**Background**

A rental firm hires machines to flooring contractors who tile shops, halls and new offices. Setting large porcelain tiles by hand is slow and hurts backs and knees. The firm wants a mobile manipulator for floor tiling: a cordless, self-propelled machine that spreads adhesive on a concrete floor and sets the tiles in it. Crews change weekly, and the machines get knocked, splashed and washed in a hurry.

**Goals**

- Handle porcelain tiles of 800 x 800 x 10 mm, with a payload of 20 kg.
- Carry at least four tiles, loaded by hand by one person, and adhesive for all of them.
- Comb a ribbed bed as wide as the tile.
- Set one tile every two minutes, for an 8-hour shift on one charge.
- Keep joint and surface height within 1 mm of the neighbouring tiles.
- Cross to the next row where there is no room to turn.
- Keep hold of the tile through an emergency stop.
- Let the crew wash out the adhesive system on site with hand tools.

**Constraints**

- Volume: 100 machines a year.
- Build cost: under €70,000 each.
- Pass a doorway 900 mm wide.
- Empty mass: at most 600 kg, liftable by a site crane.
- Supply: 48 V DC on board.
- Protection: IP54 against cement dust and splashes.
- People walk and kneel nearby. ISO 3691-4 applies to travel and ISO 10218-1 to the manipulator.

The designer's answer:

**1. What the brief asks in numbers**

I allow 15 kg for a gripper, so the manipulator carries 35 kg. Five 20 kg tiles load their rack with 981 N. With about 95 kg of adhesive the machine works at some 700 kg. At one tile in two minutes, a 5 kWh battery gives 21 Wh per tile over eight hours.

**2. An arm, because of the doorway**

A portal would be stiffer, but it must straddle an 800 mm tile. Two 50 mm sides already make 900 mm, with no clearance. A six-axis arm works ahead of a narrow body instead. The machine backs away, spreads a bed in front of itself and lays onto it.

**3. Tiles on a slope**

A level stack starting at the same front edge would run under the arm. At 35 degrees an 800 mm tile takes 655 mm of length. Its lower edge rests about 0.5 m up, so a tile can be set down and tipped back. The arm must then tilt the tile.

**4. Four steered, driven wheels**

Two driven wheels and castors cost less, but turning on the spot sweeps a circle of about 1.4 m. Steering through ±95 degrees lets the machine move sideways. The frame is 80 x 30 x 4 mm steel tube around a 10 mm floor plate. Four posts carry the arm directly from the chassis, so the covers take none of its load. The 55 kg battery lies between the axles, its underside 44 mm above the floor.

**5. Adhesive that outlasts the tiles**

With the comb tips 7.6 mm up and notches 11.5 mm high, the bed averages about 13 mm, or 8 litres a tile. The hopper encloses some 65 litres. Level with the hatch's lower edge it takes about 60. A few litres stay in the hopper and spreader, which leaves enough for six tiles. The pump gives 12 l/min, so a bed takes about 40 s.

The feed screw moves 0.17 litres a turn, or 25 l/min at 150 rpm, so half filled and without slip it only just feeds the pump; its real filling is to be tested. Two galleries in the spreader halve the flow twice, to four outlets 200 mm apart. Parts in contact with paste are mostly stainless.

**6. Arm lengths from the spreader**

The spreader's front edge is 973 mm ahead of the base axis, so the tile's centre must lie at least 1,373 mm ahead. The wrist adds 183 mm forward, and its pitch axis works 570 mm below the shoulder. That needs √(1,190² + 570²) = 1,320 mm. Links of 800 and 815 mm give 1,615 mm and leave room to sight the laid row.

**7. Torque at each axis**

Planetary gearing with 3 arcminutes of backlash would move the wrist 1.4 mm at full reach, which breaks the 1 mm target. Strain wave units avoid that. All six joints share one layout in four sizes, and base and shoulder share their motor, driver and rear bearings.

Estimated masses are 21 kg for the upper arm, 26 kg for elbow and forearm, and 11 kg for the wrist.

| Axis | Needed, at steady speed | Available |
|---|---|---|
| Base | 60 N m, stretched on a 3 degree tilt | 688 N m |
| Shoulder | 955 N m when sighting: 9.81 x (35 x 1.50 + 11 x 1.40 + 26 x 0.85 + 21 x 0.35) | 969 N m |
| Elbow | 491 N m, forearm level | 516 N m |
| Wrist pitch | an estimated 82 N m, tool upright, cameras ahead | 87 N m |
| Wrist turn | under 20 N m at the rack | 87 N m |
| Flange | no weight with the tool upright | 87 N m |
| Steering, each | 18 N m: 0.6 x 1,720 N x 17.5 mm | 60 N m |
| Wheel, each | 3.4 N m at 2% rolling resistance | 55 N m |
| Spreader lift | about 245 N | 720 N |
| Feeder, agitator | to be measured in adhesive | 32 and 54 N m |

The elbow's limit is its motor: 4.3 x 160 x 0.75 = 516 N m. The other arm ratings are set by their reducers. Each reducer's crossed roller bearing carries the next link.

Stretched level, the shoulder sees 1,139 N m, over its rating but under its 2,392 N m peak, so that pose is for passing through only. So is a level tool axis, where the wrist pitch sees an estimated 183 N m against a peak of 217 N m. The shoulder's brake holds 12 x 160 = 1,920 N m. The stretched arm's 1,139 N m puts 2.3 kN on the most loaded foot bolt (4M/nD, eight M12 on 250 mm) and about 6 MPa in the tower posts.

**8. Links that suit 100 a year**

Milling the upper arm from solid would start with a 95 kg billet and turn most of it into chips. I cast it in A356 with 7 mm walls. A 4 mm cover on twenty M6 screws closes it to a box, which resists twisting far better than an open channel. The forearm is a 110 x 5 mm aluminium tube. At 372 N m it sees about 9 MPa away from its screw holes.

**9. Holding and placing the tile**

Four 120 mm cups at 60 kPa hold 2.7 kN against 196 N of tile. Each foot has a vibrator below a rubber mount, which keeps much of the shaking out of the arm. Two cameras find the laid row, and height lasers look 16 mm beyond the tile's edge.

**10. Stopping without dropping**

A stop opens two contactors in series and the joint brakes close. The vacuum pump hangs on an unswitched tap and keeps running. Power and signals pass through the hollow joints. The gripper's cable and vacuum hose run in an outside conduit, where they can be replaced.

**Making**

- **Chassis and forks:** sawn tube and laser-cut steel, welded; the forks' outer legs are milled aluminium, screwed on. Bearing, servo and arm seats are milled afterwards, because welding moves them.
- **Covers, hopper, spreader, boxes:** laser-cut and bent sheet; no press tools at this volume.
- **Arm housings and upper arm:** sand cast, then milled at the joints. The three wrist housings share one pattern.
- **Pedestal, hubs, tool flange, rotor shafts:** turned.
- **Steering gears:** hobbed, 18 and 90 teeth, module 1.5.
- **Wrist caps and camera hoods:** moulded in ASA with draft, at 300 and 200 a year.
- **Pinion guards, cable ducts, joint bands, base and elbow covers:** printed.
- **Bought:** reducers, motors, brakes, bearings, wheels, pumps, cups, sensors, battery, computer and switchgear.

**Assembly and service**

1. Weld, machine and coat the chassis; fit the wheel modules.
2. Fit the battery tray and battery, then the hopper with its agitator and motors.
3. Hang the lift and spreader; fit the deck.
4. Build the arm from the base outward, then fit the gripper and arm covers.
5. Fit the control panel and body covers.
6. Fit the spreader's lid, the rack, hopper lid, feed screw, pump and hose; then prove the stop circuit, which includes the hopper lid's switch.

For washing, the receivers, hose and spreader lid come off by hand. With the outlet elbow, a small front plate and the pump's flange unscrewed, pump and feed screw draw out under the rack. The battery slides out sideways.

**Check against the brief**

- **20 kg payload:** to be tested. At steady speed the shoulder has only 14 N m in hand, the elbow 25 and the wrist pitch 5, all on estimated masses; the parts must be weighed and the sums redone before release.
- **Tile stock and hand loading:** stock met, five tiles against four. One person's lift of 20 kg over the spreader has to be worked out by ISO 11228-1.
- **Adhesive for the stock:** met by calculation, six beds at 8 litres.
- **Bed width:** missed by 4 mm. The bed is 796 mm wide between the spreader's ends. The comb's 37 notches (36 x 22 + 10 = 802 mm, cut off at 796) carry the ribs to those ends, 2 mm short of each tile edge; 35 notches would rib only the middle 758 mm (34 x 22 + 10). Whether bedding presses adhesive out to the tile's edges is to be tested. The spreader can't grow, because its 3 mm end plates already reach 1 mm into the joint beside the laid row; whether they pass it cleanly is to be tested. Either 1 mm ends and a wider comb must bring the bed to 800 mm, or the buyer must accept 796 mm; that answer isn't in.
- **Two minutes a tile:** to be tested. Spreading takes about 40 s.
- **8 hours:** to be tested. Feeder and agitator at full rating take about 11 of the 21 Wh. Computer, sensors and vacuum pump add about 3; whether arm, brakes and wheels manage on the rest has to be worked out.
- **1 mm accuracy:** to be tested.
- **Crossing rows:** met, by steering ±95 degrees where 90 are needed.
- **Tile held through a stop:** met while battery and isolator are on, missed without them. Then only the 0.2 litre vacuum reservoir holds the tile; a leak test must show how large it has to be to keep the tile up until people are clear. Any added volume belongs beside the pump, with a check valve between them, because the shoulder has only 14 N m in hand.
- **Washing with hand tools:** taking apart is met, with hex keys of 3 and 5 mm, and one of 4 mm for the hatch grille; whether the spreader's galleries rinse clean is to be tested.
- **900 mm doorway:** met, 824 mm over the scanner guards with the arm ahead, which leaves 38 mm on each side. The rack's side stops measure 820 mm and the spreader lid 806 mm.
- **600 kg:** estimated at 473 to 523 kg; to be weighed.
- **Crane lifting:** four 1 t hoist rings; to be proof-loaded.
- **48 V:** met.
- **IP54:** to be tested. Gaskets and grommets close the electrical boxes. The steering's roller rings are specified without seals; sealed ones must be chosen.
- **ISO 3691-4 and ISO 10218-1:** to be tested. Only the rear scanner, at 150 mm, sees a person lying down. Ahead and sideways the machine creeps at 0.1 m/s while the operator holds the command. The model has no pendant for this yet; one with an enabling switch and a safe link must be added.
- **€70,000:** not costed; a priced parts list must settle it. Sheet metal, sand castings and the shared joint layout serve it.

Trade-offs, and what stays open in them:

- Stretched sideways or astern, the machine would tip on an estimated 2 to 3 degrees. The safety controller allows full reach only within 55 degrees of ahead. The margin there when the arm brakes must be worked out.
- The wheels have no suspension, so one can lift on an uneven floor; the flatness needed must be worked out and agreed with the buyer. From a rack open at the sides a tile could slide off onto someone. Four low stops of 5 mm steel, welded to the rack plate 5 mm clear of the tiles, hold all five. They end 3 mm below the top tile's face, so that the gripper's tile passes over them. Tiles of 20 kg are about 13 mm thick, and a fifth one would lie above the stops, so the crew loads only four of these.
- The adhesive hose bends tighter than usual and is a wear part. It could burst if the spreader plugs, and protection against that is missed. A pressure sensor at the pump, with a flush face that adhesive can't clog, must stop the feed motor first and turn it back until the hose is slack, since the crew opens it by hand. Its seat in the outlet elbow, its cable to the control panel and a free input there have to be worked out, and its setting has to be tested. The wrist conduit also bends tightly at the far ends of travel. Both bends must be compared with the makers' least radii, and rerouted if tighter.
- The three wrist axes share one fuse, so only one at a time can give rated torque at full speed.
- The side scanners stand 44 mm outside the rub strips, and one knocked askew may miss a person. A 12 mm steel guard welded to each strip stands 9 mm farther out than the scanner and 50 mm below its view, so a wall or door jamb meets the guard first. A blow from above or at the scanner's own height can still shift it, so the crew checks both side scanners with a test piece before each shift.

To the buyer: the model that follows has no pressure sensor, no larger vacuum reservoir and no enabling pendant. All three protect people nearby, and all three hold up its release.

design.py (build123d, millimetres) builds the pieces and their assembly, and ends with product, the parts list, where each made piece names the folder of its shop programs. Its other words: bodies: what moves as one, the first standing still; joins: how the copies of a body hold; joints: a tree, each at 0 in the pose drawn; stops: copies that meet at the end of a range; couples: gears, screws, belts and cables; rolls: how it runs on the floor; cables: drawn only; order: each copy with the way it comes from, and how far; show: about six seconds of the product at work; along: threaded on before the wire is fixed; carries: the load of its use; yearly: how many are made in a year; spec: the ratings, loads, sizes and flows of such a product; drives: what moves each axis; tools: tool points with their payload; harnesses: wires and cables with their ends, holds and runs, cut to length. Part 1 of 5:

FILE: design.py
"""P900 floor tile paving robot: four steered wheels, an adhesive hopper and spreader, a tile rack, a six-axis arm and a suction gripper."""
import functools
import math
from contextlib import contextmanager
from types import SimpleNamespace as Sizes

from build123d import *

TILE, TILE_T, RACK_TILES = 800, 10, 5

# Chassis and tower
HALF, NOSE, TAIL = 350, -460, 490
RAIL_W, RAIL_H, RAIL_T, TUBE_R = 30, 80, 4, 6
FLOOR_Z, FLOOR_T = 255, 10
FLOOR_TOP, RAIL_MID, RAIL_TOP = FLOOR_Z + FLOOR_T, FLOOR_Z + RAIL_H / 2, FLOOR_Z + RAIL_H
POST, POST_X, POST_Y = 50, 118, (215, 365)  # tower under the arm
SILL_TOP = FLOOR_TOP + POST
DECK_Z, DECK_HOLE, DECK_SEAL, TOWER_T, ARM_Y = 903, 292, 8, 15, 330
FOOT_D, FOOT_PCD, FOOT_T, PEDESTAL_NECK = 276, 250, 18, 184  # arm foot: eight M12 and two dowels
FOOT_SEAT, DOWEL_PCD, DOWEL_SLOT = 2, 256, (8.02, 10)  # the seat is sunk after welding; one dowel stands in a slot
SEAT_Z = DECK_Z - FOOT_SEAT
HOIST_Y, HOIST_Z, HOIST_PAD = (-345, 410), 289, 15  # a rear bail leans 20 degrees forward before it nears its scanner
RUB_STRIP, RUB_Z = (15, 8), 326
BRIDGE_Y, LANES = (270, -270), (26, 53, 80)  # cable bridges and their ties

# Covers and rack
FRAME_X, FRAME_Y, FRAME_T, FLANGE = 345, 444, 5, 35
CHIN_Z, SLOPE = 481, 35
SLOPE_LENGTH = (DECK_Z - CHIN_Z) / math.sin(math.radians(SLOPE))
CREST_Y = SLOPE_LENGTH * math.cos(math.radians(SLOPE)) - FRAME_Y
SKIN, PANEL, SEAM_Y, CORNER_Y, SCREW_X = 1.5, 2, -216, 407, 322
GASKET, SEALED = 3, 2  # closed-cell EPDM, free and squeezed by a third
SIDE_SCREWS = [(-200, 480), (110, 352), (392, 352), (392, 615), (392, 877), (170, 877), (-15, 750), (-200, 620)]
NOSE_SCREWS = [(-418, 352), (-232, 598), (-418, 467)]
CORNER_SCREWS, SIDE_CATCH, NOSE_CATCH = [(422, z) for z in (352, 615, 877)], (-114, 354), (-261, 354)
FRONT_SCREWS, REAR_SCREWS, DECK_SCREWS, SLOPE_SCREWS = (365, 450), (370, 620, 870), (195, 410), (40, 260, 480, 700)
BUSTLE = [(FRAME_X, FRAME_Y), (304, FRAME_Y), (268, TAIL - PANEL)]  # plan of the rear cover
RACK_X, RACK_FOOT, RACK_HEAD, RACK_PLATE, RACK_H, RACK_PAD, LEDGE = 230, -82, 700, 3, 50, 3, 20
LEDGE_SCREWS, LEDGE_TOP = [(x, 90) for x in (-40, 40)], 130  # catches five tiles of 14
SIDE_STOP = Sizes(gap=5, t=5, width=40, foot=255, top=103, places=(75, 590))  # ends 3 below the fifth tile's face; clear of the rack's screws and the hoist slings
AERIAL, DECK_STOP, REAR_STOP, RESET, ISOLATOR, CHARGER = (228, 468), (-275, 400), (-200, 862), (-120, 832), (207, 855), (60, 855)
SCANNER, FRONT_SCANNER, REAR_SCANNER, SCANNER_PCD = (320, 378), (-120, 392), (0, 165), 72
SCANNER_GUARD, SCANNER_GUARD_T = [(0, -70), (54, -36), (54, 32), (0, 45)], 12  # plan from the rub strip outward, about the scanner; its rear end clears the leaning bail
HANGER_Y, HANGER_T, HANGER_PORT = 430, 3, (0, 400)  # the rear one hangs head down under the tail and scans 150 over the floor, for ISO 3691-4's lying test piece of 200
HANGER_SCREWS = [(x, HANGER_PORT[1]) for x in (-35, 35)]
RELEASE = (0, 378)  # switch for the arm's brakes

# Battery
BAY_Y, BAY_Z, BAY_T, RUNNER, BAY_KNOB = (-150, 185), 35, 3, 6, (95, 188)
BAY_MID = sum(BAY_Y) / 2
BAY_SCREWS = [(x, y) for x in (-280, -80, 80, 280) for y in (BAY_Y[0] - 20, BAY_Y[1] + 20)]
SIDE_NUTS = [(BAY_MID + y, 0) for y in (-232, 0, 232)]
BAY_COVER_SCREWS = [(y - BAY_MID, RAIL_MID) for y, _ in SIDE_NUTS]
PACK, PACK_Z, RUNNER_Y, PACK_SOCKET = (640, 300, 195), BAY_Z + BAY_T + RUNNER, (-110, 110), (-240, 130)
PACK_SCREWS, RUNNER_SCREWS = ([(s * x, y) for s in (1, -1) for y in RUNNER_Y] for x in (280, 333))

# Wheel modules
TRACK, AXLES, WHEEL_D, WHEEL_W = 256, (-320, 330), 200, 80
SLEW_D, SLEW_BORE, SLEW_H, SLEW_INNER, SLEW_OUTER = 120, 55, 15, 65, 105  # crossed roller ring and its bolt circles
SLEW_SEAT, GEAR_SPIGOT, GEAR_BORE, FORK_DOWEL = 2, 4, 45, 5  # the ring sits in a recess, the gear in the ring, the fork on two dowels
MODULE, BACKLASH, GEAR_TEETH, PINION_TEETH, GEAR_H, GEAR_HUB, PINION_BORE = 1.5, 0.1, 90, 18, 15, 82, 12
PINION_HUB, PINION_RISE, KEY = (22, 26), 1.5, (4, 20)  # the pinion stands clear of the fork's crown, which swings under it
GUARD_SCREWS, KEYWAY_TOP = [(-4, -27), (-4, 27)], 7.8
MESH = MODULE * (GEAR_TEETH + PINION_TEETH) / 2
CROWN_T, LEG_SCREW_Z = 15, 6
CROWN_Z = FLOOR_Z + SLEW_SEAT - SLEW_H - GEAR_H - CROWN_T
INNER_LEG, INNER_LEG_T, OUTER_LEG, LEG_T, LEG_W, LEG_SCREWS = -56, 10, 55, 25, 160, (-50, 0, 50)
HUB_FACE, HUB_WEB, HUB_PCD = 20, 10, 48
LEG_FACING, LEG_STEP = 2, 60  # the servo's seat is faced so deep and so high after welding
CROWN_EDGE, CROWN_BORE, DUCT_W, DUCT_WALL, DUCT_TAIL = INNER_LEG - 10, 40, 14, 2, 18  # way of the wheel's wires
DUCT_SCREWS, DUCT_EAR = [(y, CROWN_T / 2) for y in (-16, 16)], 4
LEG_SEAT = 47.03  # G7: the 6204 is set in retaining compound

# Servos: side of the case, its length, flange, screws, pilot, shaft, and sockets (on the end, or angle and height)
STEER = Sizes(side=60, length=135, flange=(60, 92), holes=(20, 38), bolt=5, pilot=(40, 4), shaft=PINION_BORE, ports=[None, (90, 70)])
TRACTION = Sizes(side=80, length=72, flange=(108, 108), holes=(44, 44), bolt=6, pilot=(80, 65), shaft=40, ports=[(270, 52)])
FEED = Sizes(side=86, length=190, flange=(86, 120), holes=(30, 52), bolt=6, pilot=(50, 2), shaft=36, ports=[None])
STIR = Sizes(side=60, length=155, flange=(86, 120), holes=(30, 52), bolt=6, pilot=(50, 2), shaft=36, ports=[(90, 115)])
LIFT = Sizes(side=42, length=85, flange=(66, 42), holes=(27, 14), bolt=4, pilot=(22, 3), shaft=12, ports=[(180, 70), (180, 42)])
SERVO_FLANGE = 8

# Adhesive hopper, feeder and agitator
HOPPER_Y, HOPPER_HALF, HOPPER_WALL, HOPPER_LEG, HOPPER_FOOT, ROOF_DROP = (-235, 176), 306, 3, 175, 21, 16
HOPPER_SCREWS = [(x, y + s * (HOPPER_WALL + HOPPER_FOOT)) for x in (HOPPER_LEG, -HOPPER_LEG) for y, s in zip(HOPPER_Y, (-1, 1))]
FEED_AXIS, STIR_AXIS, HEX, SHAFT_END, SEAT_PAD = (250, 405), (45, 527), 19, 38, 10
PUMP_MOUTH, SHAFT_HOLE = 68, 26  # the feeder draws out through the pump's mouth, the agitator's shaft through its bearing's hole
TROUGH_Z, TROUGH_X, TROUGH_RAKE = FEED_AXIS[1] - PUMP_MOUTH / 2, (-55, FEED_AXIS[0] + PUMP_MOUTH / 2), 65  # floor and right wall are flush with that mouth; 64 litres
FEEDER = Sizes(d=64, bore=22, pitch=60, length=414, t=3)
PADDLE = Sizes(radius=150, nose=72, taper=112, bar=25, t=8, screws=(-135, -45, 45, 135), pivot=(-140, 570), tilt=55)  # tilted so, it passes the hatch
HATCH, HATCH_AT, HATCH_RIM, NECK_TOP, NECK_FOAM, HATCH_T = (340, 180), 600, (400, 210), 18, 20, 6
GRILLE_T, GRILLE_SLOT, GRILLE_BAR, GRILLE_LIP = 4, 80, 6, (138, 30)
LID_VENT, LID_VENTS = 8, [(s * (GRILLE_SLOT + GRILLE_BAR) / 2, 75) for s in (1, -1)]  # at the lid's high edge; they let air in as the pump draws
LID_SWITCH, LID_TAB, LID_TAG = (-175, 200), (48, 166), (-175, 152)  # guard switch on the deck; the lid's tab, and the coded tag under it
GRILLE_SCREWS, LID_SCREWS = [(x, y) for x in (-187, 187) for y in (-70, 70)], [(-187, 0), (187, 0)]
DRAIN, DRAIN_D, DRAIN_Z = (0, -208), 34, 245
PUMP_LENGTH, PUMP_PCD, OUTLET, OUTLET_SWING = 210, 88, (32, 150), 19
PUMP_WAY, PUMP_COVER = ((194, 306), 459), (170, 466)  # notch in the front cover through which pump and feeder draw out; inner edge and top of the plate over it
PUMP_COVER_NUTS, KEEPER = [(PUMP_COVER[0] + 11, z) for z in FRONT_SCREWS], (SCREW_X, FEED_AXIS[1])  # that screw holds the front cover while the plate is off

# Spreader and its lift; depths are measured forward from the back of the carrier plate
CARRIER_HALF, CARRIER_T, CARRIER_DEPTH, CARRIER_Z = 305, 10, 72, (175, 345)
CARRIER_BOLTS = [(x, z) for x in (-278, -100, 100, 278) for z in (-18, 18)]  # about the middle of the front rail
CARRIER_SCREWS = (200, 315)
GUIDE_X, GUIDE_Z, GUIDE_LENGTH, GUIDE_HOLES, CARRIAGE_Z = 250, 105, 170, (25, 85, 145), 140
SLIDE_AT, SLIDE_T, SLIDE_TOP, SPINDLE_X, MOTOR_Z, BLOCK_T, STROKE = 38, 10, 110, 175, 225, 12, (-5, 95)
SPINDLE_AT, SPINDLE_END, SLIDE_STEP, NUT_SCREWS = SLIDE_AT + 3, 76, GUIDE_X - 20, [(27, -2), (45, -2)]
BEAM, BEAM_Z, BEAM_SCREWS = 30, 60, (205, 260)
BOX_HALF, BOX_BACK, BOX_FRONT, BOX_Z, FRONT_T = 398, 88, 143, (8, 138), 4
HOSE_D, HOSE_BORE, SPIGOT_H = 34, 25, 55
GALLERY, GALLERY_PORTS = 38, ((200,), (100, 300))  # height of the distributor's two galleries, and their outlets to each side
LIP_Z, LIP_ANGLE, LIP, COMB_PITCH, COMB_NOTCH, COMB_SCREWS = 52, 40, 38, 22, 10, (-363, -121, 121, 363)
LATCH_X, LATCH_Z, NIPPLE, HANDLE_X, HANDLE, RECEIVER_X, RECEIVER_Z = 345, 75, (300, 103), 105, 90, 200, 222
MAST_AT, MAST_T, SHOE_T, SHOE_SCREWS = 75, 5, 3, [(-52, 30), (52, 30)]  # each receiver is clamped to its post by two thumb screws

BASE_Z, SHOULDER_Z, SHOULDER_SEAT = 949, 1150, 72
UPPER_ARM, FOREARM = 800, 815
SWING, RAISE, DROOP = 9, 19.5, 50.5
WRIST_D, WRIST_BRANCH, WRIST_REACH, WRIST_RIM, WRIST_SLANT, WRIST_END, WRIST_GAP = 120, 80, 88, 128, 14, 162, 15
ELBOW_D, ELBOW_BRANCH, ELBOW_REACH, ELBOW_RIM, ELBOW_END = 210, 95, 150, 170, 285
ELBOW_BOSSES = [(55, ELBOW_BRANCH), (125, 42)]  # for a lifting eye and a blanking screw: angle from the forearm, depth
BRANCH_D, SOCKET_D, SOCKET, SOCKET_SCREWS, TUBE_D = 112, 100, 24, 14, 110
TUBE_LENGTH = FOREARM - ELBOW_REACH - WRIST_REACH
DRUM_D, DRUM, DRUM_BORE, TURN_HUB, BARREL_D, BARREL_NOSE, COLLAR = 212, (128, 173), 190, 25, 190, (202, 60), (222, 24)
ARM_OUTLINE = [(-115, 48), (-48, 115), (48, 115), (150, 85), (680, 85), (755, 108), (845, 108), (908, 45)]
ARM_DEPTH, ARM_WALL, ARM_PAD, BELLY, BELLY_DEPTH = 84, 7, 12, (215, 670), 65
ARM_RIBS = (365, 520)  # across the belly
ARM_BOSSES = [(-102, 42), (0, 102), (100, 86), *((200 + 120 * k, 72) for k in range(5)), (800, 95), (895, 40)]
ARM_SCREWS, ARM_COVER_T = [(x, s * y) for x, y in ARM_BOSSES for s in (1, -1)], 4
ARM_HOLDERS, HOLDER_Z, CONDUIT_D, HOLDER_H = (290, 560), 52, 26, 24
HOOD = [(-30, 104), (222, 104), (222, -48), (152, -103), (152, -145)]  # shoulder box, about the shoulder axis
HOOD_HALF, HOOD_POSTS, HOOD_STANDOFFS, LAMP, HOOD_HOLDER, HOOD_EXITS = 128, [(25, 78), (25, -78), (-61, 55), (-61, -55)], (100, 75), (186, 55), (110, -38), [(181, -34), (196, -50)]
BULKHEAD_T, HOOD_FLOOR, HOOD_SILL = 3, -88, -34  # its closed part, behind the barrel
HOOD_PORTS = {"Arm supply": ((-106, -62), 11), "Standby": ((106, -62), 7)}
SILENCER_AT, SILENCER_NECK = (-100, 71), 16  # in the bulkhead, under the roof's overhang
BANDS, BAND_H = (75, 480), TUBE_D / 2 + 40  # conduit bands along the forearm tube
BASE_CUP = Sizes(d=146, flange=164, pcd=155, t=6, wall=3, depth=130, flat=58, knee=53)  # closes the base joint from below; its flat clears the control panel
CUP_PORTS = {"Arm supply": ((0, 0), 13), "Arm signals": ((-36, -24), 5), "Standby": ((0, -27), 5)}  # place and size of each grommet
NECK_BORE, NECK_SEAL, NECK_WAYS = 36, 6, {"Arm supply": ((0, -5), 11), "Standby": ((0, 7), 7)}

# Joint modules. The reducer's flange seats on z = 0 and its output looks up; the other sizes are depths below that seat.
WRIST = Sizes(name="Wrist", wound="Wrist", frame=25, ratio=120, rated=87, peak=217, speed=120, grams=(1428, 470, 150, 336, 120, 230),
              od=115, flange=9, pcd=102, bolt=4, bolt_length=16, body=90, depth=27.5, out=21, inlet=33.5, bore=29, shaft=35,
              out_d=76, out_pcd=57, out_bolt=4, out_length=16, pilot=47, dowel=(4, 12), in_d=42, in_pcd=35.5, in_bolt=3,
              motor=85, stack=13, heads=5.5, gap=63, rotor=51, torque=1.4, amps=9.2, hub=21, wall=62, back=72, leads=(38, 8),
              tail=25, race=37, tube=15, steady=21, track=40, brake=66, brake_h=16, brake_bolt=3, holds=2, board=100, post=25, phases=(1, 2, 3))
ELBOW = Sizes(name="Elbow", wound="Elbow", frame=45, ratio=160, rated=523, peak=1147, speed=48, grams=(6900, 2400, 600, 924, 367, 850),
              od=185, flange=14, pcd=170, bolt=6, bolt_length=25, body=150, depth=44, out=33, inlet=52, bore=52, shaft=60,
              out_d=132, out_pcd=100, out_bolt=8, out_length=22, pilot=75, dowel=(8, 20), in_d=64, in_pcd=58, in_bolt=4,
              motor=115, stack=25, heads=6.5, gap=87, rotor=72, torque=4.3, amps=15.2, hub=31, wall=90, back=102, leads=(55, 10),
              tail=40, race=52, tube=25, steady=32, track=52, brake=100, brake_h=24, brake_bolt=4, holds=5, board=128, post=35, phases=(1, 3, 2))
MAIN = Sizes(name="Main", wound="Main", frame=50, ratio=160, rated=688, peak=1530, speed=26, grams=(8700, 3300, 800, 1594, 603, 850),
             od=220, flange=18, pcd=202, bolt=8, bolt_length=30, body=170, depth=48, out=36, inlet=56, bore=60, shaft=70,
             out_d=148, out_pcd=112, out_bolt=10, out_length=25, pilot=85, dowel=(8, 20), in_d=80, in_pcd=70, in_bolt=4,
             motor=150, stack=25, heads=7.5, gap=116, rotor=98, torque=9, amps=17.2, hub=31, wall=95, back=107, leads=(66, 10),
             tail=40, race=52, tube=25, steady=32, track=52, brake=100, brake_h=24, brake_bolt=4, holds=5, board=128, post=35, phases=(1, 3, 2))
SHOULDER = Sizes(**vars(MAIN) | dict(name="Shoulder", frame=58, rated=969, peak=2392, grams=(13600, 5100, 1300, 1594, 603, 850), od=222, pcd=205, body=186, depth=55, out=39, inlet=64,
                                     bore=70, shaft=80, out_d=164, out_pcd=126, pilot=95, in_d=90, in_pcd=80, wall=103, back=115, holds=12))
BOARD_T, BEARING_W, HUB_FLOOR, PILOT, GEAR_YIELD = 1.6, 7, 11, 3, 0.75
DOWEL_ANGLE, DOWEL_ROOM = 15, 1  # an output's dowel stands between two screws, in a radial slot that is so much longer: the spigot alone centres the link
WAVE_ROOM, STEADY_W, BRAKE_KEY, KEY_DEPTH = 1.5, 4, (3, 10), 1.8
RING_T, HEAD_H, HEAD_GAP = 4, 0.9, 0.4  # encoder ring, its reading head on the board, and the air between them
RING_OFF = HEAD_H + HEAD_GAP

# Gripper; heights are over the face of the tile
FLANGE_D, FLANGE_T, FLANGE_PCD, FLANGE_RECESS = 100, 16, 80, 50  # ISO 9409-1-80-6-M8
HEAD_Z, HEAD_T, FOOT_Z, FOOT_PLATE = 437, 12, 92, 8
STRUT_D, STRUT_TOP, STRUT_FOOT, CUP_AT, HOSE_TIE = 25, 55, 195, (210, 215), (116, 128)
CUP_D, CUP_H, CUP_PLATE, PILLAR, PILLARS = 120, 20, 14, 30, (28, 42)
CAMERA_R, BOOM, BOOM_SCREWS, BOOM_JOINT, CAMERA_H, SHADE_H = 490, (40, 10), (108, 132), (290, 330), 125, 50
CASE_HALF, CASE_Z, CASE_EARS, CASE_POSTS = 105, (45, 140), (84, 128), (88, 88)
PROFILER_Y, PROFILER_TILT, FILTER_AT, VALVE_AT, TOOL_BOARD_AT = -175, 35, (-45, -172), (45, 172), (0, 0)
LASER_REACH, SHELF_T = 70, 3  # a height laser looks down this far ahead of its camera, 16 beyond the tile's edge
IO_BOARD, IO_HOLES = (130, 76), (60, 33)

# Control panel, seen from behind: a pan that stands free in an opening of the rear cover and carries the door on its own posts
PANEL_HALF, PANEL_Z, PANEL_T, PANEL_SCREWS = 248, (468, 788), 3, (484, 765)
POST_NUTS = [(0, z - SILL_TOP) for z in PANEL_SCREWS]
DOOR_POST, DOOR_FOAM, DOOR_GAP, DOOR_LAP, DOOR_PLAY = 100, 6, 4, 14, 7  # the posts set the gap between rim and door, in which the foam is squeezed by a third
DOOR_SCREWS = [(s * x, z) for s in (1, -1) for x in (83, 235) for z in (PANEL_Z[0] + 20, PANEL_Z[1] - 20)] + [(x, sum(PANEL_Z) / 2) for x in (-235, 235)]
MAIN_BOARD, MAIN_BOARD_Z = (340, 100), 545
MAIN_HOLES = [(x, y) for x in (-164, -60, 60, 164) for y in (-44, 44)]
UNITS = {"Computer": ((-135, 690), (150, 90, 50)), "Safety relay": ((16, 690), (90, 80, 60)), "Converter": ((109, 711), (60, 60, 35)), "Contactor": ((195, 690), (68, 80, 80)),
         "Brake chopper": ((-209, 535), (42, 100, 45)), "Tilt sensor": ((209, 505), (40, 40, 28))}
UNIT_PORTS = {"Computer": [(0, -1), (-50, 1), (42, -1)], "Safety relay": [(-10, -1), (-33, 1), (11, 1), (22, -1), (-11, 1), (-32, -1), (33, 1)], "Converter": [(0, -1), (0, 1)],  # across; lower or upper side
              "Contactor": [(16, -1), (20, 1), (-23, 1), (-18, -1), (-3, 1)], "Brake chopper": [(10, 1), (-10, 1)], "Tilt sensor": [(0, 1)]}
ENTRY_Y, ENTRY_T = 462, 4  # foam entry strips in the pan's floor and roof, with each cable's place and hole
TOP_ENTRIES = {"Aerial": (-205, 4), "Reset": (-17, 6), "Rear stop": (5, 6), "Deck stop": (27, 6), "Lid switch": (49, 6), "Isolator": (211, 20)}
BACK_PORTS = {"Arm supply": ((-36, 626), 13), "Arm signals": ((45, 610), 5), "Standby": ((-64, 622), 5)}  # place and size of each grommet in its back

# Sockets of the boards: on the drivers by angle, part of the radius and turn; on the distribution board with place, rail, fuse and CAN line
BUS, LOGIC, RELEASES = ["+48V", "GND", "CANH", "CANL"], ["+24V", "GND", "CANH", "CANL"], [f"RELEASE{k}" for k in range(1, 5)]
CAN = {line: [f"CANH_{line.upper()}", f"CANL_{line.upper()}"] for line in ("safety", "front", "rear", "spreader", "tool", "arm")}
DATA = [net for line, pair in CAN.items() if line != "safety" for net in pair]
DRIVER_PORTS = {"J1": (325, 0.72, 90), "J2": (212, 0.72, 90), "J4": (90, 0.83, 0), "J5": (0, 0.66, 90)}
LARGE_PORTS = DRIVER_PORTS | {"J2": (214, 0.68, 90), "J3": (270, 0.8, 180), "J6": (208, 0.81, 90)}
IO_PORTS = {"J1": (-12, -29), "J2": (12, -29), "J3": (58, 20), "J4": (-58, 20), "J5": (-58, 0), "J6": (58, 0), "J7": (54, -18), "J8": (-54, -18), "J9": (-36, -32), "J10": (36, -32), "J11": (24, -14), "J12": (0, 31)}
POWER_IN, LOGIC_IN, STANDBY_IN, STANDBY_OUT, DATA_OUT, RELEASE_AT = ((148, 14), (148, 34)), (85, 32), (98, 12), (-64, 12), (-86, 32), (14, -30)
OUTLETS = {"right scanner": ("J3", (-150, -30), 24, 2, "safety"), "feeder": ("J4", (-122, -30), 48, 20, "spreader"), "rear right": ("J5", (-96, -30), 48, 10, "rear"),
           "front right": ("J6", (-70, -30), 48, 10, "front"), "right lift": ("J7", (-42, -30), 48, 3, "spreader"), "agitator": ("J8", (-14, -30), 48, 7.5, "spreader"),
           "left lift": ("J10", (42, -30), 48, 3, "spreader"), "front left": ("J11", (70, -30), 48, 10, "front"), "rear left": ("J12", (96, -30), 48, 10, "rear"),
           "left scanner": ("J13", (150, -30), 24, 2, "safety"), "Computer": ("J14", (-112, 32), 24, 3, "safety"), "Safety relay": ("J15", (0, 32), 24, 2, "safety", "arm"),
           "front scanner": ("J16", (116, -30), 24, 2, "safety"), "rear scanner": ("J17", (133, -30), 24, 2, "safety"), "Brake chopper": ("J18", (-140, 34), 48, 20),
           "Tilt sensor": ("J19", (112, 32), 24, 2, "safety")}
ARM_OUT, ARM_SIGNALS = (-36, 12), (45, 12)
ARM_FEEDS = {"+48V_BASE": (15, 9), "+48V_SHOULDER": (20, 12.6), "+48V_ELBOW": (20, 12.4), "+48V_WRIST": (10, 9)}  # fuse, and amps at rated torque and speed
LOW_ENTRIES = {name: (x, 6 if volts == 24 else 8 if fuse <= 10 else 10) for name, (_, (x, y), volts, fuse, *_) in OUTLETS.items() if y < 0} | {"release": (RELEASE_AT[0], 7)}

PITCH = {3: 0.5, 4: 0.7, 5: 0.8, 6: 1, 8: 1.25, 10: 1.5, 12: 1.75, 13.16: 1.337}  # 13.16 is G1/4
CLEAR = {3: 3.4, 4: 4.5, 5: 5.5, 6: 6.6, 8: 9, 10: 11, 12: 13.5}
CLINCH = {3: (4.2, 6.3, 1.5), 4: (5.4, 7.9, 2), 5: (6.4, 8.7, 2)}  # press-in nuts: hole, body, height
RIVET_HOLE, RIVET_HEAD, GROMMETS = 9, 1.5, {5: 12, 7: 12, 11: 20, 13: 25}  # sealing grommets: largest cable, hole
STEEL, STAINLESS, ALLOY, SHEET_ALLOY, CAST = "mild steel S235", "stainless steel 304", "aluminium 6061-T6", "aluminium 5052-H32", "aluminium A356"
TEAL, GREY, DARK, PALE, BLACK = "#1b9bb4 paint", "#55585b paint", "#3b3e42 paint", "#a9abad paint", "black plastic"


# ---------------------------------------------------------------- features
ORIGIN, CUT = [(0, 0)], Mode.SUBTRACT
ON_BASE = (Align.CENTER, Align.CENTER, Align.MIN)
PIECES, MAKERS, THREADS = {}, {}, []


def polar(r, angle):
    return r * math.cos(math.radians(angle)), r * math.sin(math.radians(angle))


def circle_of(d, count, start=0):
    return [polar(d / 2, start + 360 * k / count) for k in range(count)]


def corners(x, y, about=(0, 0)):
    return [(about[0] + i * x, about[1] + j * y) for i, j in ((1, 1), (-1, 1), (-1, -1), (1, -1))]


def moved(points, by):
    return [(x + by[0], y + by[1]) for x, y in points]


def both_sides(points):
    """A half outline and its mirror image across x = 0."""
    return [*points, *((-x, y) for x, y in points[::-1])]


def inset(outline, by, closed=True):
    """A counter-clockwise polygon with each side moved inward."""
    points, out = [Vector(*p) for p in outline], []
    points = points[-1:] + points + points[:1] if closed else points
    for a, b, c in zip(points, points[1:], points[2:]):
        m, n = (Vector(-v.Y, v.X).normalized() for v in (b - a, c - b))
        out.append(tuple(b + (m + n) * (by / (1 + m.dot(n))))[:2])
    return out


def rod(d, z0, z1, at=ORIGIN, on=Plane.XY, mode=Mode.ADD):
    with Locations(*(on.location * Pos(x, y, min(z0, z1)) for x, y in at)):
        Cylinder(d / 2, abs(z1 - z0), align=ON_BASE, mode=mode)


def bore(d, z0, z1, at=ORIGIN, on=Plane.XY):
    rod(d, z0, z1, at, on, CUT)


def thread(d, z0, z1, at=ORIGIN, on=Plane.XY, male=False, pitch=None):
    """Tapped holes, or threaded spigots, from z0 to z1."""
    rod(d, z0, z1, at, on, Mode.ADD if male else CUT)
    for x, y in at:
        start, end = ([round(v, 3) for v in on.from_local_coords((x, y, z))] for z in (z0, z1))
        THREADS.append({"male": male, "d": d, "pitch": pitch or PITCH[d], "from": start, "to": end})


def cone(d0, d1, z0, z1, at=ORIGIN, on=Plane.XY, mode=Mode.ADD):
    with Locations(*(on.location * Pos(x, y, z0) for x, y in at)):
        Cone(d0 / 2, d1 / 2, z1 - z0, align=ON_BASE, mode=mode)


def face(outline, z=0, r=0, on=Plane.XY):
    with BuildSketch(on.offset(z), mode=Mode.PRIVATE) as sketch:
        turn = sum(a[0] * b[1] - a[1] * b[0] for a, b in zip(outline, [*outline[1:], outline[0]]))
        Polygon(*(outline if turn > 0 else outline[::-1]), align=None)
        if r:
            fillet(sketch.vertices(), r)
    return sketch.sketch


def plate(outline, z0, z1, r=0, on=Plane.XY, mode=Mode.ADD):
    extrude(face(outline, z0, r, on), amount=z1 - z0, dir=on.z_dir, mode=mode)


def block(x, y, z, r=0, on=Plane.XY, mode=Mode.ADD):
    """A box between pairs of limits; a single number is a width about the middle."""
    (x0, x1), (y0, y1), (z0, z1) = (v if isinstance(v, tuple) else (-v / 2, v / 2) for v in (x, y, z))
    plate([(x0, y0), (x1, y0), (x1, y1), (x0, y1)], z0, z1, r, on, mode)


def turned(profile, on=Plane.XY, mode=Mode.ADD):
    """Revolves a closed profile of (diameter, z) about the plane's normal."""
    revolve(face([(d / 2, z) for d, z in profile], on=Plane(on.origin, on.x_dir, -on.y_dir)), Axis(on.origin, on.z_dir), mode=mode)


def faceted(rows, r=0, on=Plane.XY, mode=Mode.ADD):
    """A ruled loft through (outline, z) rows."""
    loft([face(outline, z, r, on) for outline, z in rows], ruled=True, mode=mode)


def folded(line, t, r, z0, z1, on=Plane.XY):
    """Bent sheet: one face follows the line, the metal lies to its left, and every bend has the inside radius r."""
    beyond = lambda a, b: (2 * a[0] - b[0], 2 * a[1] - b[1])
    other = inset([beyond(*line[:2]), *line, beyond(line[-1], line[-2])], t, closed=False)
    with BuildSketch(on.offset(z0), mode=Mode.PRIVATE) as section:
        add(face([*line, *other[::-1]]))
        for a, b, c, across in zip(line, line[1:], line[2:], other[1:]):
            turns_left = (b[0] - a[0]) * (c[1] - b[1]) > (b[1] - a[1]) * (c[0] - b[0])
            for corner, radius in ((b, r + t * turns_left), (across, r + t * (not turns_left))):
                fillet(section.vertices().sort_by_distance((*corner, 0))[0], radius)
    extrude(section.sketch, amount=z1 - z0, dir=on.z_dir)


def flange(a, b, height, t, r, short=0, z=0):
    """Folds a flange up along the side a to b of a counter-clockwise sheet that lies on z; it stops short of both corners."""
    a, b = Vector(*a, z), Vector(*b, z)
    along = (b - a).normalized()
    folded([(0, height), (0, 0), (r + t + 2, 0)], t, r, short, (b - a).length - short, Plane(a, (-along.Y, along.X, 0), along))


def box_tube(w, h, wall, z0, z1, on=Plane.XY):
    block(w, h, (z0, z1), TUBE_R, on)
    block(w - 2 * wall, h - 2 * wall, (z0, z1), TUBE_R - wall, on, CUT)


def spokes(count, z, on=Plane.XY):
    """Planes whose normals point outward round an axis, for a ring of radial screws."""
    return [Plane(on.location * Pos(0, 0, z) * Rot(0, 0, (k + 0.5) * 360 / count) * Rot(0, 90, 0)) for k in range(count)]


def sunk_holes(size, d, wall, planes):
    mouth, hole = 2.24 * size + 0.8, CLEAR[size]
    for side in planes:
        turned([(0, 1), (mouth + 2, 1), (hole, (hole - mouth) / 2), (hole, -wall - 1), (0, -wall - 1)], side.offset(d / 2), CUT)


def spur_gear(teeth, height):
    """Involute teeth of 20 degrees, the first on +x."""
    pitch = MODULE * teeth / 2
    base, root, tip = pitch * math.cos(math.radians(20)), pitch - 1.25 * MODULE, pitch + MODULE
    involute = lambda r: math.sqrt(max(r * r / base**2 - 1, 0)) - math.acos(min(base / r, 1))
    half = lambda r: math.degrees((math.pi * MODULE / 2 - BACKLASH) / (2 * pitch) + involute(pitch) - involute(r))
    start = max(base, root)
    with BuildSketch(mode=Mode.PRIVATE) as outline:
        with BuildLine():
            for k in range(teeth):
                at = lambda r, side, k=k: polar(r, 360 * k / teeth + side * half(r))
                for side in (-1, 1):
                    ThreePointArc(at(start, side), at((start + tip) / 2, side), at(tip, side))
                    if start > root:
                        Line(at(root, side), at(start, side))
                RadiusArc(at(tip, -1), at(tip, 1), -tip)
                RadiusArc(at(root, 1), at(root, -1, k + 1), -root)
        make_face()
    extrude(outline.sketch, amount=height, dir=(0, 0, 1))


def enter(name, make, **entry):
    PIECES.setdefault(name, entry)
    MAKERS.setdefault(name, make)
    return name


def listed(**entry):
    def keep(make):
        folder = make.__name__.removeprefix("make_")
        enter(folder.replace("_", " ").capitalize(), make, **entry, **({} if "bought" in entry else {"folder": folder}))
        return make
    return keep


def made(material, finish):
    return listed(material=material, finish=finish)


def bought(title, grams, material, finish, **more):
    return listed(bought=title, grams=grams, material=material, finish=finish, **more)


# ---------------------------------------------------------------- standard parts
CAP_HEAD = {3: (5.5, 2.5), 4: (7, 3), 5: (8.5, 4), 6: (10, 5), 8: (13, 6), 10: (16, 8), 12: (18, 10)}
BUTTON_HEAD = {3: (5.7, 2), 4: (7.6, 2.5), 5: (9.5, 3), 6: (10.5, 4), 8: (14, 5)}
NORMS = {"Cap": "ISO4762", "Button": "ISO7380", "Sunk": "ISO10642"}


def hexagon(flats):
    return circle_of(flats / math.cos(math.radians(30)), 6)


def make_screw(kind, d, length):
    head, key = (CAP_HEAD if kind == "Cap" else BUTTON_HEAD)[d]
    top = {"Cap": [(d, 0), (head, 0), (head, 0.9 * d), (0.9 * head, d)],
           "Button": [(d, 0), (head, 0), (head, 0.08 * d), (0.9 * head, 0.25 * d), (0.5 * head, 0.55 * d)],
           "Sunk": [(d, -0.62 * d), (2.24 * d, 0)]}[kind]
    height = top[-1][1]
    with BuildPart() as screw:
        turned([(0, -length), (0.8 * d, -length), (d, 0.1 * d - length), *top, (0, height)])
        plate(hexagon(key), height - 0.4 * d, height, mode=CUT)
    return screw.part


def make_standoff(d, length):
    with BuildPart() as standoff:
        plate(hexagon({3: 5.5, 4: 7, 5: 8}[d]), 0, length)
        thread(d, 0, -2 * d, male=True)
        thread(d, length, length - 2.5 * d)
    return standoff.part


def make_ring(inside, outside, width):
    with BuildPart() as ring:
        rod(outside, 0, width)
        bore(inside, 0, width)
    return ring.part


def make_dowel(d, length):
    with BuildPart() as pin:
        rod(d, 0, length)
        chamfer(pin.edges().filter_by(GeomType.CIRCLE), 0.5)
    return pin.part


def make_race(seat, land, crest, width):
    with BuildPart() as ring:
        turned([(seat, 0), (land, 0), (land, width / 3), (crest, width / 2), (land, 2 * width / 3), (land, width), (seat, width)])
    return ring.part


def bearing(title, inside, split, outside, width, **more):
    return [enter(f"Bearing {inside}x{outside} {ring} ring", functools.partial(make_race, seat, land, land + (outside - inside) / 4, width), bought=title, **more)
            for ring, seat, land in (("inner", inside, split), ("outer", outside, split + 0.4))]


def make_clinch_nut(d):
    shank, body, height = CLINCH[d]
    with BuildPart() as nut:
        turned([(d, -0.9), (shank, -0.9), (shank, 0), (body, 0), (body, height), (d, height)])
    return nut.part


@bought("blind rivet nut M6, flat head, sheet 3-5.5, steel", 4.7, "steel", "zinc steel")
def make_rivet_nut():
    with BuildPart() as nut:
        turned([(0, -16.5), (RIVET_HOLE, -16.5), (RIVET_HOLE, 0), (13, 0), (13, RIVET_HEAD), (7.2, RIVET_HEAD), (7.2, -10), (0, -10)])
        thread(6, -10, -16.5)
    return nut.part


def make_grommet(size, wall):
    hole, inside = GROMMETS[size], size + 0.2
    with BuildPart() as ring:
        turned([(inside, -wall - 1.5), (hole + 2, -wall - 1.5), (hole + 2, -wall), (hole, -wall), (hole, 0), (hole + 5, 0), (hole + 5, 1.5), (inside + 2, 3), (inside, 3)])
    return ring.part


def dowel(d, length):
    return enter(f"Dowel {d}x{length}", functools.partial(make_dowel, d, length), bought=f"ISO2338 {d}x{length}")


DOWEL = dowel(8, 20)


@bought("porcelain floor tile 800 x 800 x 10", 15000, "porcelain", "#a39d98 paint", prop=True)
def make_tile():
    with BuildPart() as tile:
        block(TILE, TILE, (-TILE_T, 0))
    return tile.part


# ---------------------------------------------------------------- chassis
def frame_rail(start, end):
    """Mitred 80 x 30 tube along y; the long face looks to +x."""
    box_tube(RAIL_W, RAIL_H, RAIL_T, -end, -start, Plane.XZ)
    plate([(RAIL_W / 2, start), (RAIL_W / 2, end), (-RAIL_W / 2, end - RAIL_W), (-RAIL_W / 2, start + RAIL_W)], -RAIL_H, RAIL_H, mode=Mode.INTERSECT)


@made(STEEL, GREY)
def make_side_rail():
    with BuildPart() as rail:
        frame_rail(NOSE, TAIL)
        bore(RIVET_HOLE, RAIL_W / 2, 0, SIDE_NUTS, Plane.YZ)
    return rail.part


@made(STEEL, GREY)
def make_front_rail():
    with BuildPart() as rail:
        frame_rail(-HALF, HALF)
        bore(RIVET_HOLE, RAIL_W / 2, 0, CARRIER_BOLTS, Plane.YZ)
    return rail.part


@made(STEEL, GREY)
def make_rear_rail():
    with BuildPart() as rail:
        frame_rail(-HALF, HALF)
    return rail.part


STEER_AXES, PINION_AXES = ([(s * x, y) for s in (1, -1) for y in AXLES] for x in (TRACK, TRACK - MESH))


@made(STEEL, GREY)
def make_floor_plate(stock=0):
    with BuildPart() as floor:
        block(2 * (HALF - RAIL_W), (NOSE + RAIL_W, TAIL - RAIL_W), (0, FLOOR_T), 4)
        bore(88, 0, FLOOR_T, STEER_AXES)
        if not stock:
            bore(SLEW_D + 0.02, 0, SLEW_SEAT, STEER_AXES)  # H7, in one clamping with the servo's pilot
        thread(5, FLOOR_T, 0, [p for axis in STEER_AXES for p in moved(circle_of(SLEW_OUTER, 8, 22.5), axis)])
        bore(STEER.pilot[0] + (-2 * stock or 0.02), 0, FLOOR_T, PINION_AXES)
        thread(STEER.bolt, 0, FLOOR_T, [p for axis in PINION_AXES for p in corners(*STEER.holes, axis)])
        thread(4, 0, FLOOR_T, both_sides([p for y in AXLES for p in moved(GUARD_SCREWS, (TRACK - MESH, y))]))
        thread(6, 0, FLOOR_T, BAY_SCREWS + HANGER_SCREWS)
        bore(24, 0, FLOOR_T, [HANGER_PORT])
        thread(8, 0, FLOOR_T, HOPPER_SCREWS)
        plate(corners(32, 18, PACK_SOCKET), 0, FLOOR_T, 4, mode=CUT)  # battery plug
        block(80, (-410, -350), (0, FLOOR_T), 10, mode=CUT)  # cables to the spreader
        bore(DRAIN_D + 4, 0, FLOOR_T, [DRAIN])
    return floor.part


@made(STEEL, DARK)
def make_rub_strip():
    with BuildPart() as strip:
        block(RUB_STRIP[1], 2 * FRAME_Y, RUB_STRIP[0])
    return strip.part


@made(STEEL, DARK)
def make_scanner_guard():
    """Carries the rub strip out past a side scanner, below its view."""
    with BuildPart() as guard:
        plate(SCANNER_GUARD, -SCANNER_GUARD_T / 2, SCANNER_GUARD_T / 2)
        fillet(guard.edges().filter_by(Axis.Z).group_by(Axis.X)[-1], 8)
    return guard.part


@made(STEEL, GREY)
def make_tower_sill():
    with BuildPart() as sill:
        box_tube(POST, POST, RAIL_T, RAIL_W - TAIL, -NOSE - RAIL_W, Plane.XZ)
        thread(4, POST / 2, 0, [(0, y) for y in BRIDGE_Y])
    return sill.part


@made(STEEL, GREY)
def make_tower_post():
    with BuildPart() as post:
        box_tube(POST, POST, RAIL_T, 0, DECK_Z - TOWER_T - SILL_TOP)
        bore(RIVET_HOLE, -POST / 2, 0, POST_NUTS, Plane.XZ)  # these also vent the tube
    return post.part


FOOT_DOWELS, JIG_HOLES = circle_of(DOWEL_PCD, 2, 90), both_sides([(135, 133), (78, -135)])


@made(STEEL, GREY)
def make_tower_plate(stock=0):
    with BuildPart() as top:
        block(304, 300, (0, TOWER_T), 8)
        bore(PEDESTAL_NECK + 2, 0, TOWER_T)
        bore(CLEAR[6], 0, TOWER_T, JIG_HOLES)
        if not stock:
            bore(FOOT_D + 4, TOWER_T - FOOT_SEAT, TOWER_T)
            thread(12, TOWER_T - FOOT_SEAT, 0, circle_of(FOOT_PCD, 8, 22.5))
            bore(7.98, 0, TOWER_T, FOOT_DOWELS)
    return top.part


@made(STEEL, GREY)
def make_hoist_pad():
    with BuildPart() as pad:
        block(60, 56, (0, HOIST_PAD), 8)
        thread(12, HOIST_PAD, 0)
    return pad.part


@bought("swivel hoist ring M12, 1 t", 480, "alloy steel", "#c8961e paint")
def make_hoist_ring():
    with BuildPart() as hoist:
        rod(36, 0, 28)
        block(52, (-125, 5), (12, 24), 25)
        block(28, (-113, -20), (12, 24), 13.5, mode=CUT)
        plate(hexagon(19), 28, 35)
        thread(12, 0, 1 - HOIST_PAD, male=True)
    return hoist.part


WEDGE = [(-FRAME_Y, RAIL_TOP), (FRAME_Y, RAIL_TOP), (FRAME_Y, DECK_Z), (CREST_Y, DECK_Z), (-FRAME_Y, CHIN_Z)]
SCANNER_EARS = circle_of(SCANNER_PCD, 2)


def slope_z(y, over=0):
    return CHIN_Z + (y + FRAME_Y) * math.tan(math.radians(SLOPE)) + over / math.cos(math.radians(SLOPE))


@made(STEEL, DARK)
def make_left_frame():
    """Skeleton plate behind the side covers."""
    radius, reach = 5, FRAME_X - SCREW_X
    with BuildPart() as frame:
        web = inset(WEDGE, radius + FRAME_T + 2)
        plate([(web[0][0], RAIL_TOP), (web[1][0], RAIL_TOP), *web[2:]], 0, FRAME_T)
        plate([(-180, 375), (268, 375), (268, 430), (378, 430), (378, 855), (175, 855), (-180, 606)], 0, FRAME_T, 15, mode=CUT)
        along = [[z - RAIL_TOP for z in REAR_SCREWS], [FRAME_Y - y for y in DECK_SCREWS], [SLOPE_LENGTH - s for s in SLOPE_SCREWS], [CHIN_Z - z for z in (*FRONT_SCREWS, KEEPER[1])]]
        for a, b, places in zip(WEDGE[1:], WEDGE[2:] + WEDGE[:1], along):
            flange(a, b, FLANGE, FRAME_T, radius, 14)
            way = (Vector(*b) - Vector(*a)).normalized()
            thread(5, 0, -FRAME_T, [(s, reach) for s in places], Plane((*a, 0), way, (way.Y, -way.X, 0)))
        thread(5, 0, FRAME_T, [*SIDE_SCREWS, *NOSE_SCREWS, *CORNER_SCREWS, SIDE_CATCH, NOSE_CATCH, *moved(SCANNER_EARS, SCANNER)])
        bore(22, 0, FRAME_T, [SCANNER])
    return frame.part


@made(STEEL, DARK)
def make_right_frame():
    left = make_left_frame()
    with BuildPart() as frame:
        mirror(left, Plane.YZ)
    return frame.part


# ---------------------------------------------------------------- covers and rack
@made("steel DC01", TEAL)
def make_side_cover():
    crest = inset(WEDGE, -PANEL)[3]
    with BuildPart() as cover:
        plate([(SEAM_Y + 1, RAIL_TOP + 1), (CORNER_Y - 1, RAIL_TOP + 1), (CORNER_Y - 1, crest[1]), crest, (SEAM_Y + 1, slope_z(SEAM_Y + 1, PANEL))], 0, SKIN, 2)
        bore(CLEAR[5], 0, SKIN, [*SIDE_SCREWS, SIDE_CATCH, *moved(SCANNER_EARS, SCANNER)])
        bore(22, 0, SKIN, [SCANNER])
    return cover.part


@made("steel DC01", TEAL)
def make_corner_cover():
    with BuildPart() as cover:
        block((CORNER_Y + 1, FRAME_Y + PANEL), (RAIL_TOP + 1, DECK_Z + PANEL), (0, SKIN), 2)
        bore(CLEAR[5], 0, SKIN, CORNER_SCREWS)
    return cover.part


@bought("cover fastener M5 x 7 with fold-flat grip, painted zinc", 18, "zinc", "#15819c paint")
def make_cover_catch():
    with BuildPart() as catch:
        block(24, 28, (0, 5), 4)
        block(16, (-10, -4), (2, 5), 2, mode=CUT)
        thread(5, 0, -7, male=True)
    return catch.part


@made("steel DC01", TEAL)
def make_nose_cover():
    edge = inset(WEDGE, -PANEL)
    with BuildPart() as cover:
        plate([(edge[0][0], RAIL_TOP + 1), (SEAM_Y - 1, RAIL_TOP + 1), (SEAM_Y - 1, slope_z(SEAM_Y - 1, PANEL)), edge[4]], 0, SKIN, 2)
        bore(CLEAR[5], 0, SKIN, [*NOSE_SCREWS, NOSE_CATCH])
        with BuildSketch():  # finger slot
            with Locations((-339, 405)):
                SlotOverall(108, 26)
        extrude(amount=SKIN, mode=CUT)
    return cover.part


@made("steel DC01", "#7d7a7b paint")
def make_front_cover():
    with BuildPart() as cover:
        block(2 * FRAME_X - 1, (RAIL_TOP + 1, CHIN_Z - 3), (0, PANEL), 2)
        bore(CLEAR[5], 0, PANEL, both_sides([(SCREW_X, z) for z in FRONT_SCREWS]) + [KEEPER])
        block(PUMP_WAY[0], (RAIL_TOP - 20, PUMP_WAY[1]), (0, PANEL), 12, mode=CUT)
        bore(22, 0, PANEL, [FRONT_SCANNER])
        bore(CLINCH[5][0], 0, PANEL, moved(SCANNER_EARS, FRONT_SCANNER) + PUMP_COVER_NUTS)
    return cover.part


PUMP_COVER_SCREWS = PUMP_COVER_NUTS + [(SCREW_X, z) for z in FRONT_SCREWS]


@made("steel DC01", "#7d7a7b paint")
def make_pump_cover():
    with BuildPart() as cover:
        block((PUMP_COVER[0], FRAME_X - 0.5), (RAIL_TOP + 1, PUMP_COVER[1]), (0, SKIN), 3)
        bore(78, 0, SKIN, [FEED_AXIS])
        bore(12, 0, SKIN, [KEEPER])
        bore(CLEAR[5], 0, SKIN, PUMP_COVER_SCREWS)
    return cover.part


@made("steel DC01", "#202224 paint")
def make_deck():
    with BuildPart() as deck:
        plate(both_sides([(FRAME_X - 0.5, CREST_Y + 1), (FRAME_X - 0.5, FRAME_Y + PANEL), *moved(BUSTLE[1:], (1, PANEL))]), 0, PANEL, 2)
        bore(DECK_HOLE, 0, PANEL, [(0, ARM_Y)])
        bore(CLEAR[5], 0, PANEL, both_sides([(SCREW_X, y) for y in DECK_SCREWS]))
        bore(22.5, 0, PANEL, [DECK_STOP, AERIAL, LID_SWITCH])
    return deck.part


@made("foam", "black rubber")
def make_deck_seal():
    return make_ring(FOOT_D - 4, DECK_HOLE + 3, DECK_SEAL)  # squeezed by 30% between the arm's foot and the deck


SWITCH_EARS = circle_of(64, 2)
REAR_NUTS = moved(SWITCH_EARS, ISOLATOR) + moved(SWITCH_EARS, CHARGER)


def pan_rim(more):
    """Width and limits of height of an outline round the control panel's rim."""
    return 2 * (PANEL_HALF + more), (PANEL_Z[0] - more, PANEL_Z[1] + more)


@made("steel DC01", TEAL)
def make_rear_cover():
    with BuildPart() as cover:
        folded(both_sides([(FRAME_X - 0.5, FRAME_Y), *BUSTLE[1:]])[::-1], PANEL, 2.5, RAIL_TOP + 1, DECK_Z - 0.5)
        through = (-TAIL, -FRAME_Y)
        block(*pan_rim(DOOR_PLAY), through, 6, Plane.XZ, CUT)
        bore(CLEAR[5], *through, both_sides([(SCREW_X, z) for z in REAR_SCREWS]), Plane.XZ)
        bore(CLINCH[4][0], *through, [(-x, z) for x, z in REAR_NUTS], Plane.XZ)
        bore(22.5, *through, [(-x, z) for x, z in (REAR_STOP, RESET, RELEASE)], Plane.XZ)
        for x, z in (ISOLATOR, CHARGER):
            plate(corners(23.5, 23.5, (-x, z)), *through, 3, Plane.XZ, CUT)
    return cover.part


@made("steel DC01", TEAL)
def make_service_door():
    with BuildPart() as door:
        block(*pan_rim(DOOR_LAP), (0, PANEL), 8)
        bore(CLEAR[5], 0, PANEL, DOOR_SCREWS)
    return door.part

@made(STEEL, GREY)
def make_rack_plate():
    with BuildPart() as slope:
        block(2 * FRAME_X - 1, (0, SLOPE_LENGTH), (0, RACK_PLATE), 2)
        plate(corners(HATCH_RIM[0] / 2 + 4, HATCH_RIM[1] / 2 + 4, (0, HATCH_AT)), 0, RACK_PLATE, 10, mode=CUT)  # for the hopper's neck
        bore(CLEAR[5], 0, RACK_PLATE, both_sides([(SCREW_X, s) for s in SLOPE_SCREWS]))
    return slope.part


@made(STEEL, GREY)
def make_rack_rail():
    with BuildPart() as rail:
        box_tube(30, RACK_H, 3, -RACK_HEAD, -RACK_FOOT, Plane.XZ)
    return rail.part


@made(STEEL, GREY)
def make_rack_side_stop():
    """Keeps the tiles from sliding off sideways; the gripper's tile passes over it."""
    p, outside = SIDE_STOP, TILE / 2 + SIDE_STOP.gap + SIDE_STOP.t
    with BuildPart() as stop:
        folded([(p.foot, 0), (outside, 0), (outside, p.top - RACK_PLATE)], p.t, 5, -p.width / 2, p.width / 2, Plane.XZ)
        fillet(stop.edges().filter_by(Axis.X).group_by(Axis.Z)[-1], 10)
    return stop.part


@made(STEEL, GREY)
def make_rack_stop():
    with BuildPart() as stop:
        plate(both_sides([(190, 0), (205, 12), (304, 12), (320, 25), (320, LEDGE_TOP - 10), (150, LEDGE_TOP - 10), (130, 72)]), 0, 6, 6)  # relieved where the feeder draws out
        for x in (-140, 140):  # hand holes
            plate(corners(48, 13, (x, 36)), 0, 6, 10, mode=CUT)
        bore(CLEAR[6], 0, 6, both_sides(moved(LEDGE_SCREWS, (RACK_X, 0))))
    return stop.part


@made("acetal (POM)", "white plastic")
def make_tile_ledge():
    with BuildPart() as ledge:
        block(140, (58, LEDGE_TOP), (0, LEDGE), 6)
        thread(6, 0, LEDGE, LEDGE_SCREWS)
    return ledge.part


@made("rubber EPDM", "black rubber")
def make_rack_pad():
    with BuildPart() as pad:
        block(18, (RACK_FOOT + LEDGE + 5, RACK_HEAD), (0, RACK_PAD))
    return pad.part


def panel_unit(depth):
    """Threaded neck and contact block of a unit for a 22.5 hole."""
    thread(22, 0, -12, male=True, pitch=1.5)
    rod(20, -12, -depth)


@bought("panel nut M22 x 1.5", 6, "PA6", BLACK)
def make_panel_nut():
    with BuildPart() as nut:
        plate(hexagon(27), -6, 0)
        thread(22, 0, -6, pitch=1.5)
    return nut.part


@bought("sealed emergency stop button, 40 mm mushroom on a 60 mm collar, 2 NC, M12 socket", 70, "PA6", "#c8201a plastic")
def make_stop_button():
    with BuildPart() as button:
        turned([(0, 0), (60, 0), (60, 2), (30, 2), (30, 18), (40, 20), (40, 28), (30, 33), (0, 34)])
        panel_unit(45)
    return button.part


@bought("sealed reset push button, blue, 22 mm mount, 2 NO, M12 socket", 40, "PA6", "#1f5fc0 plastic")
def make_reset_button():
    with BuildPart() as button:
        turned([(0, 0), (30, 0), (29, 10), (24, 10), (24, 8), (0, 8)])
        panel_unit(30)
    return button.part


@bought("sealed four-way joystick switch, spring return, locked at centre, 4 NO 60 V 2 A, 22 mm mount, M12 socket", 90, "PA6", BLACK)
def make_release_switch():
    with BuildPart() as switch:
        turned([(0, 0), (30, 0), (29, 10), (12, 22), (8, 22), (8, 32), (16, 35), (16, 46), (0, 48)])
        panel_unit(40)
    return switch.part


@bought("coded safety guard switch, 15 mm range, two channels, IP67, 22 mm mount, M12 socket", 80, "PA6", BLACK)
def make_lid_switch():
    with BuildPart() as switch:
        turned([(0, 0), (36, 0), (36, 32), (32, 34), (0, 34)])
        panel_unit(18)
    return switch.part


@bought("battery isolator switch, two poles, 60 V 100 A, twin input terminals, IP65, flange mount", 160, "PA6", "#c8201a plastic")
def make_isolator():
    with BuildPart() as switch:
        block(76, 60, (0, 6), 6)
        rod(44, 6, 14)
        block(12, 50, (14, 32), 4)
        block(46, 46, (-45, 0), 4)
        bore(CLEAR[4], 0, 6, SWITCH_EARS)
    return switch.part


@bought("touch-proof charging socket 60 V 32 A with 32 A fuse and flap, IP65, flange mount", 110, "PA6", BLACK)
def make_charging_socket():
    with BuildPart() as inlet:
        block(76, 60, (0, 6), 6)
        block(48, 52, (6, 12), 8)
        block(46, 46, (-45, 0), 4)
        bore(CLEAR[4], 0, 6, SWITCH_EARS)
    return inlet.part


@bought("dual-band aerial, 150 long, tilting, 22 mm mount", 90, "ABS", BLACK)
def make_aerial():
    with BuildPart() as aerial:
        rod(32, 0, 14)
        turned([(0, 0), (20, 0), (24, 60), (25, 142), (18, 148), (0, 148)], Plane(Pos(0, 0, 8) * Rot(-22, 0, 0)))
        panel_unit(18)
    return aerial.part


@bought("safety laser scanner, 18 to 60 V, 3 W, CANopen Safety", 260, "aluminium", PALE)
def make_scanner():
    with BuildPart() as scanner:
        block(86, 44, (0, 4), 6)
        block(52, (-36, 4), (4, 56), 5)
        turned([(0, 4), (48, 4), (44, 26), (30, 36), (0, 38)], Plane((0, 0, 31), (1, 0, 0), (0, 1, 0)))
        rod(14, 0, -10)
        bore(CLEAR[5], 0, 4, SCANNER_EARS)
    return scanner.part


@made(STEEL, GREY)
def make_scanner_hanger():
    with BuildPart() as hanger:
        folded([(HANGER_Y, REAR_SCANNER[1] - 22), (HANGER_Y, FLOOR_Z), (HANGER_PORT[1] - 22, FLOOR_Z)], HANGER_T, 3.5, -50, 50, Plane.YZ)
        bore(CLEAR[6], FLOOR_Z - HANGER_T, FLOOR_Z, HANGER_SCREWS)
        bore(GROMMETS[5], FLOOR_Z - HANGER_T, FLOOR_Z, [HANGER_PORT])
        bore(22, -HANGER_Y, HANGER_T - HANGER_Y, [REAR_SCANNER], Plane.XZ)
        bore(CLINCH[5][0], -HANGER_Y, HANGER_T - HANGER_Y, moved(SCANNER_EARS, REAR_SCANNER), Plane.XZ)
    return hanger.part


# ---------------------------------------------------------------- battery and control panel
@made(STEEL, GREY)
def make_battery_tray():
    (front, back), top = BAY_Y, FLOOR_Z - BAY_T
    with BuildPart() as tray:
        folded([(front - 32, top), (front, top), (front, BAY_Z), (back, BAY_Z), (back, top), (back + 32, top)], BAY_T, 3.5, 0.5 - HALF, HALF - 0.5, Plane.YZ)
        bore(CLEAR[6], top, FLOOR_Z, BAY_SCREWS)
        bore(CLEAR[8], BAY_Z, BAY_Z + BAY_T, moved(PACK_SCREWS, (0, BAY_MID)))
        bore(CLEAR[4], BAY_Z, BAY_Z + BAY_T, moved(RUNNER_SCREWS, (0, BAY_MID)))
    return tray.part


@made("acetal (POM)", "white plastic")
def make_battery_runner():
    with BuildPart() as runner:  # the pack slides out on two of them with 110 N
        block(2 * HALF - 6, 40, (0, RUNNER), 6)
        bore(CLEAR[8], 0, RUNNER, both_sides([(PACK_SCREWS[0][0], 0)]))
        thread(4, 0, RUNNER, both_sides([(RUNNER_SCREWS[0][0], 0)]))
    return runner.part


@made(STEEL, GREY)
def make_battery_cover():
    half = BAY_Y[1] - BAY_MID
    with BuildPart() as cover:
        plate(both_sides([(half, BAY_Z), (half, 220), (244, 220), (244, RAIL_MID + 14)]), 0, BAY_T, 5)
        bore(CLEAR[6], 0, BAY_T, BAY_COVER_SCREWS)
        bore(CLEAR[5], 0, BAY_T, [BAY_KNOB])
    return cover.part


@bought("mushroom knob 25, tapped M5, stainless", 35, "stainless steel", "stainless steel")
def make_cover_knob():
    with BuildPart() as knob:
        turned([(0, 0), (12, 0), (12, 8), (25, 12), (25, 16), (18, 19), (0, 20)])
        thread(5, 0, 10)
    return knob.part


@bought("LiFePO4 battery 48 V 105 Ah, 5 kWh, with protection board, thermistor, 80 A fuse and pull handle", 55000, "steel", "black paint")
def make_battery():
    with BuildPart() as pack:
        block(*PACK[:2], (0, PACK[2]), 10)
        plate(corners(30, 15, (PACK_SOCKET[0], PACK_SOCKET[1] - BAY_MID)), PACK[2], PACK[2] + 15, 3)
        plate(corners(27, 70, (-PACK[0] / 2, 0)), 70, 82, 10)
        plate(corners(11, 58, (-PACK[0] / 2 - 11, 0)), 70, 82, mode=CUT)
        thread(8, 0, 14, PACK_SCREWS)
    return pack.part


PANEL_Y = POST_Y[1] + POST / 2 + RIVET_HEAD
PAN_DEPTH, ENTRY_DEPTH = PANEL_T + DOOR_POST - DOOR_GAP, ENTRY_Y - PANEL_Y
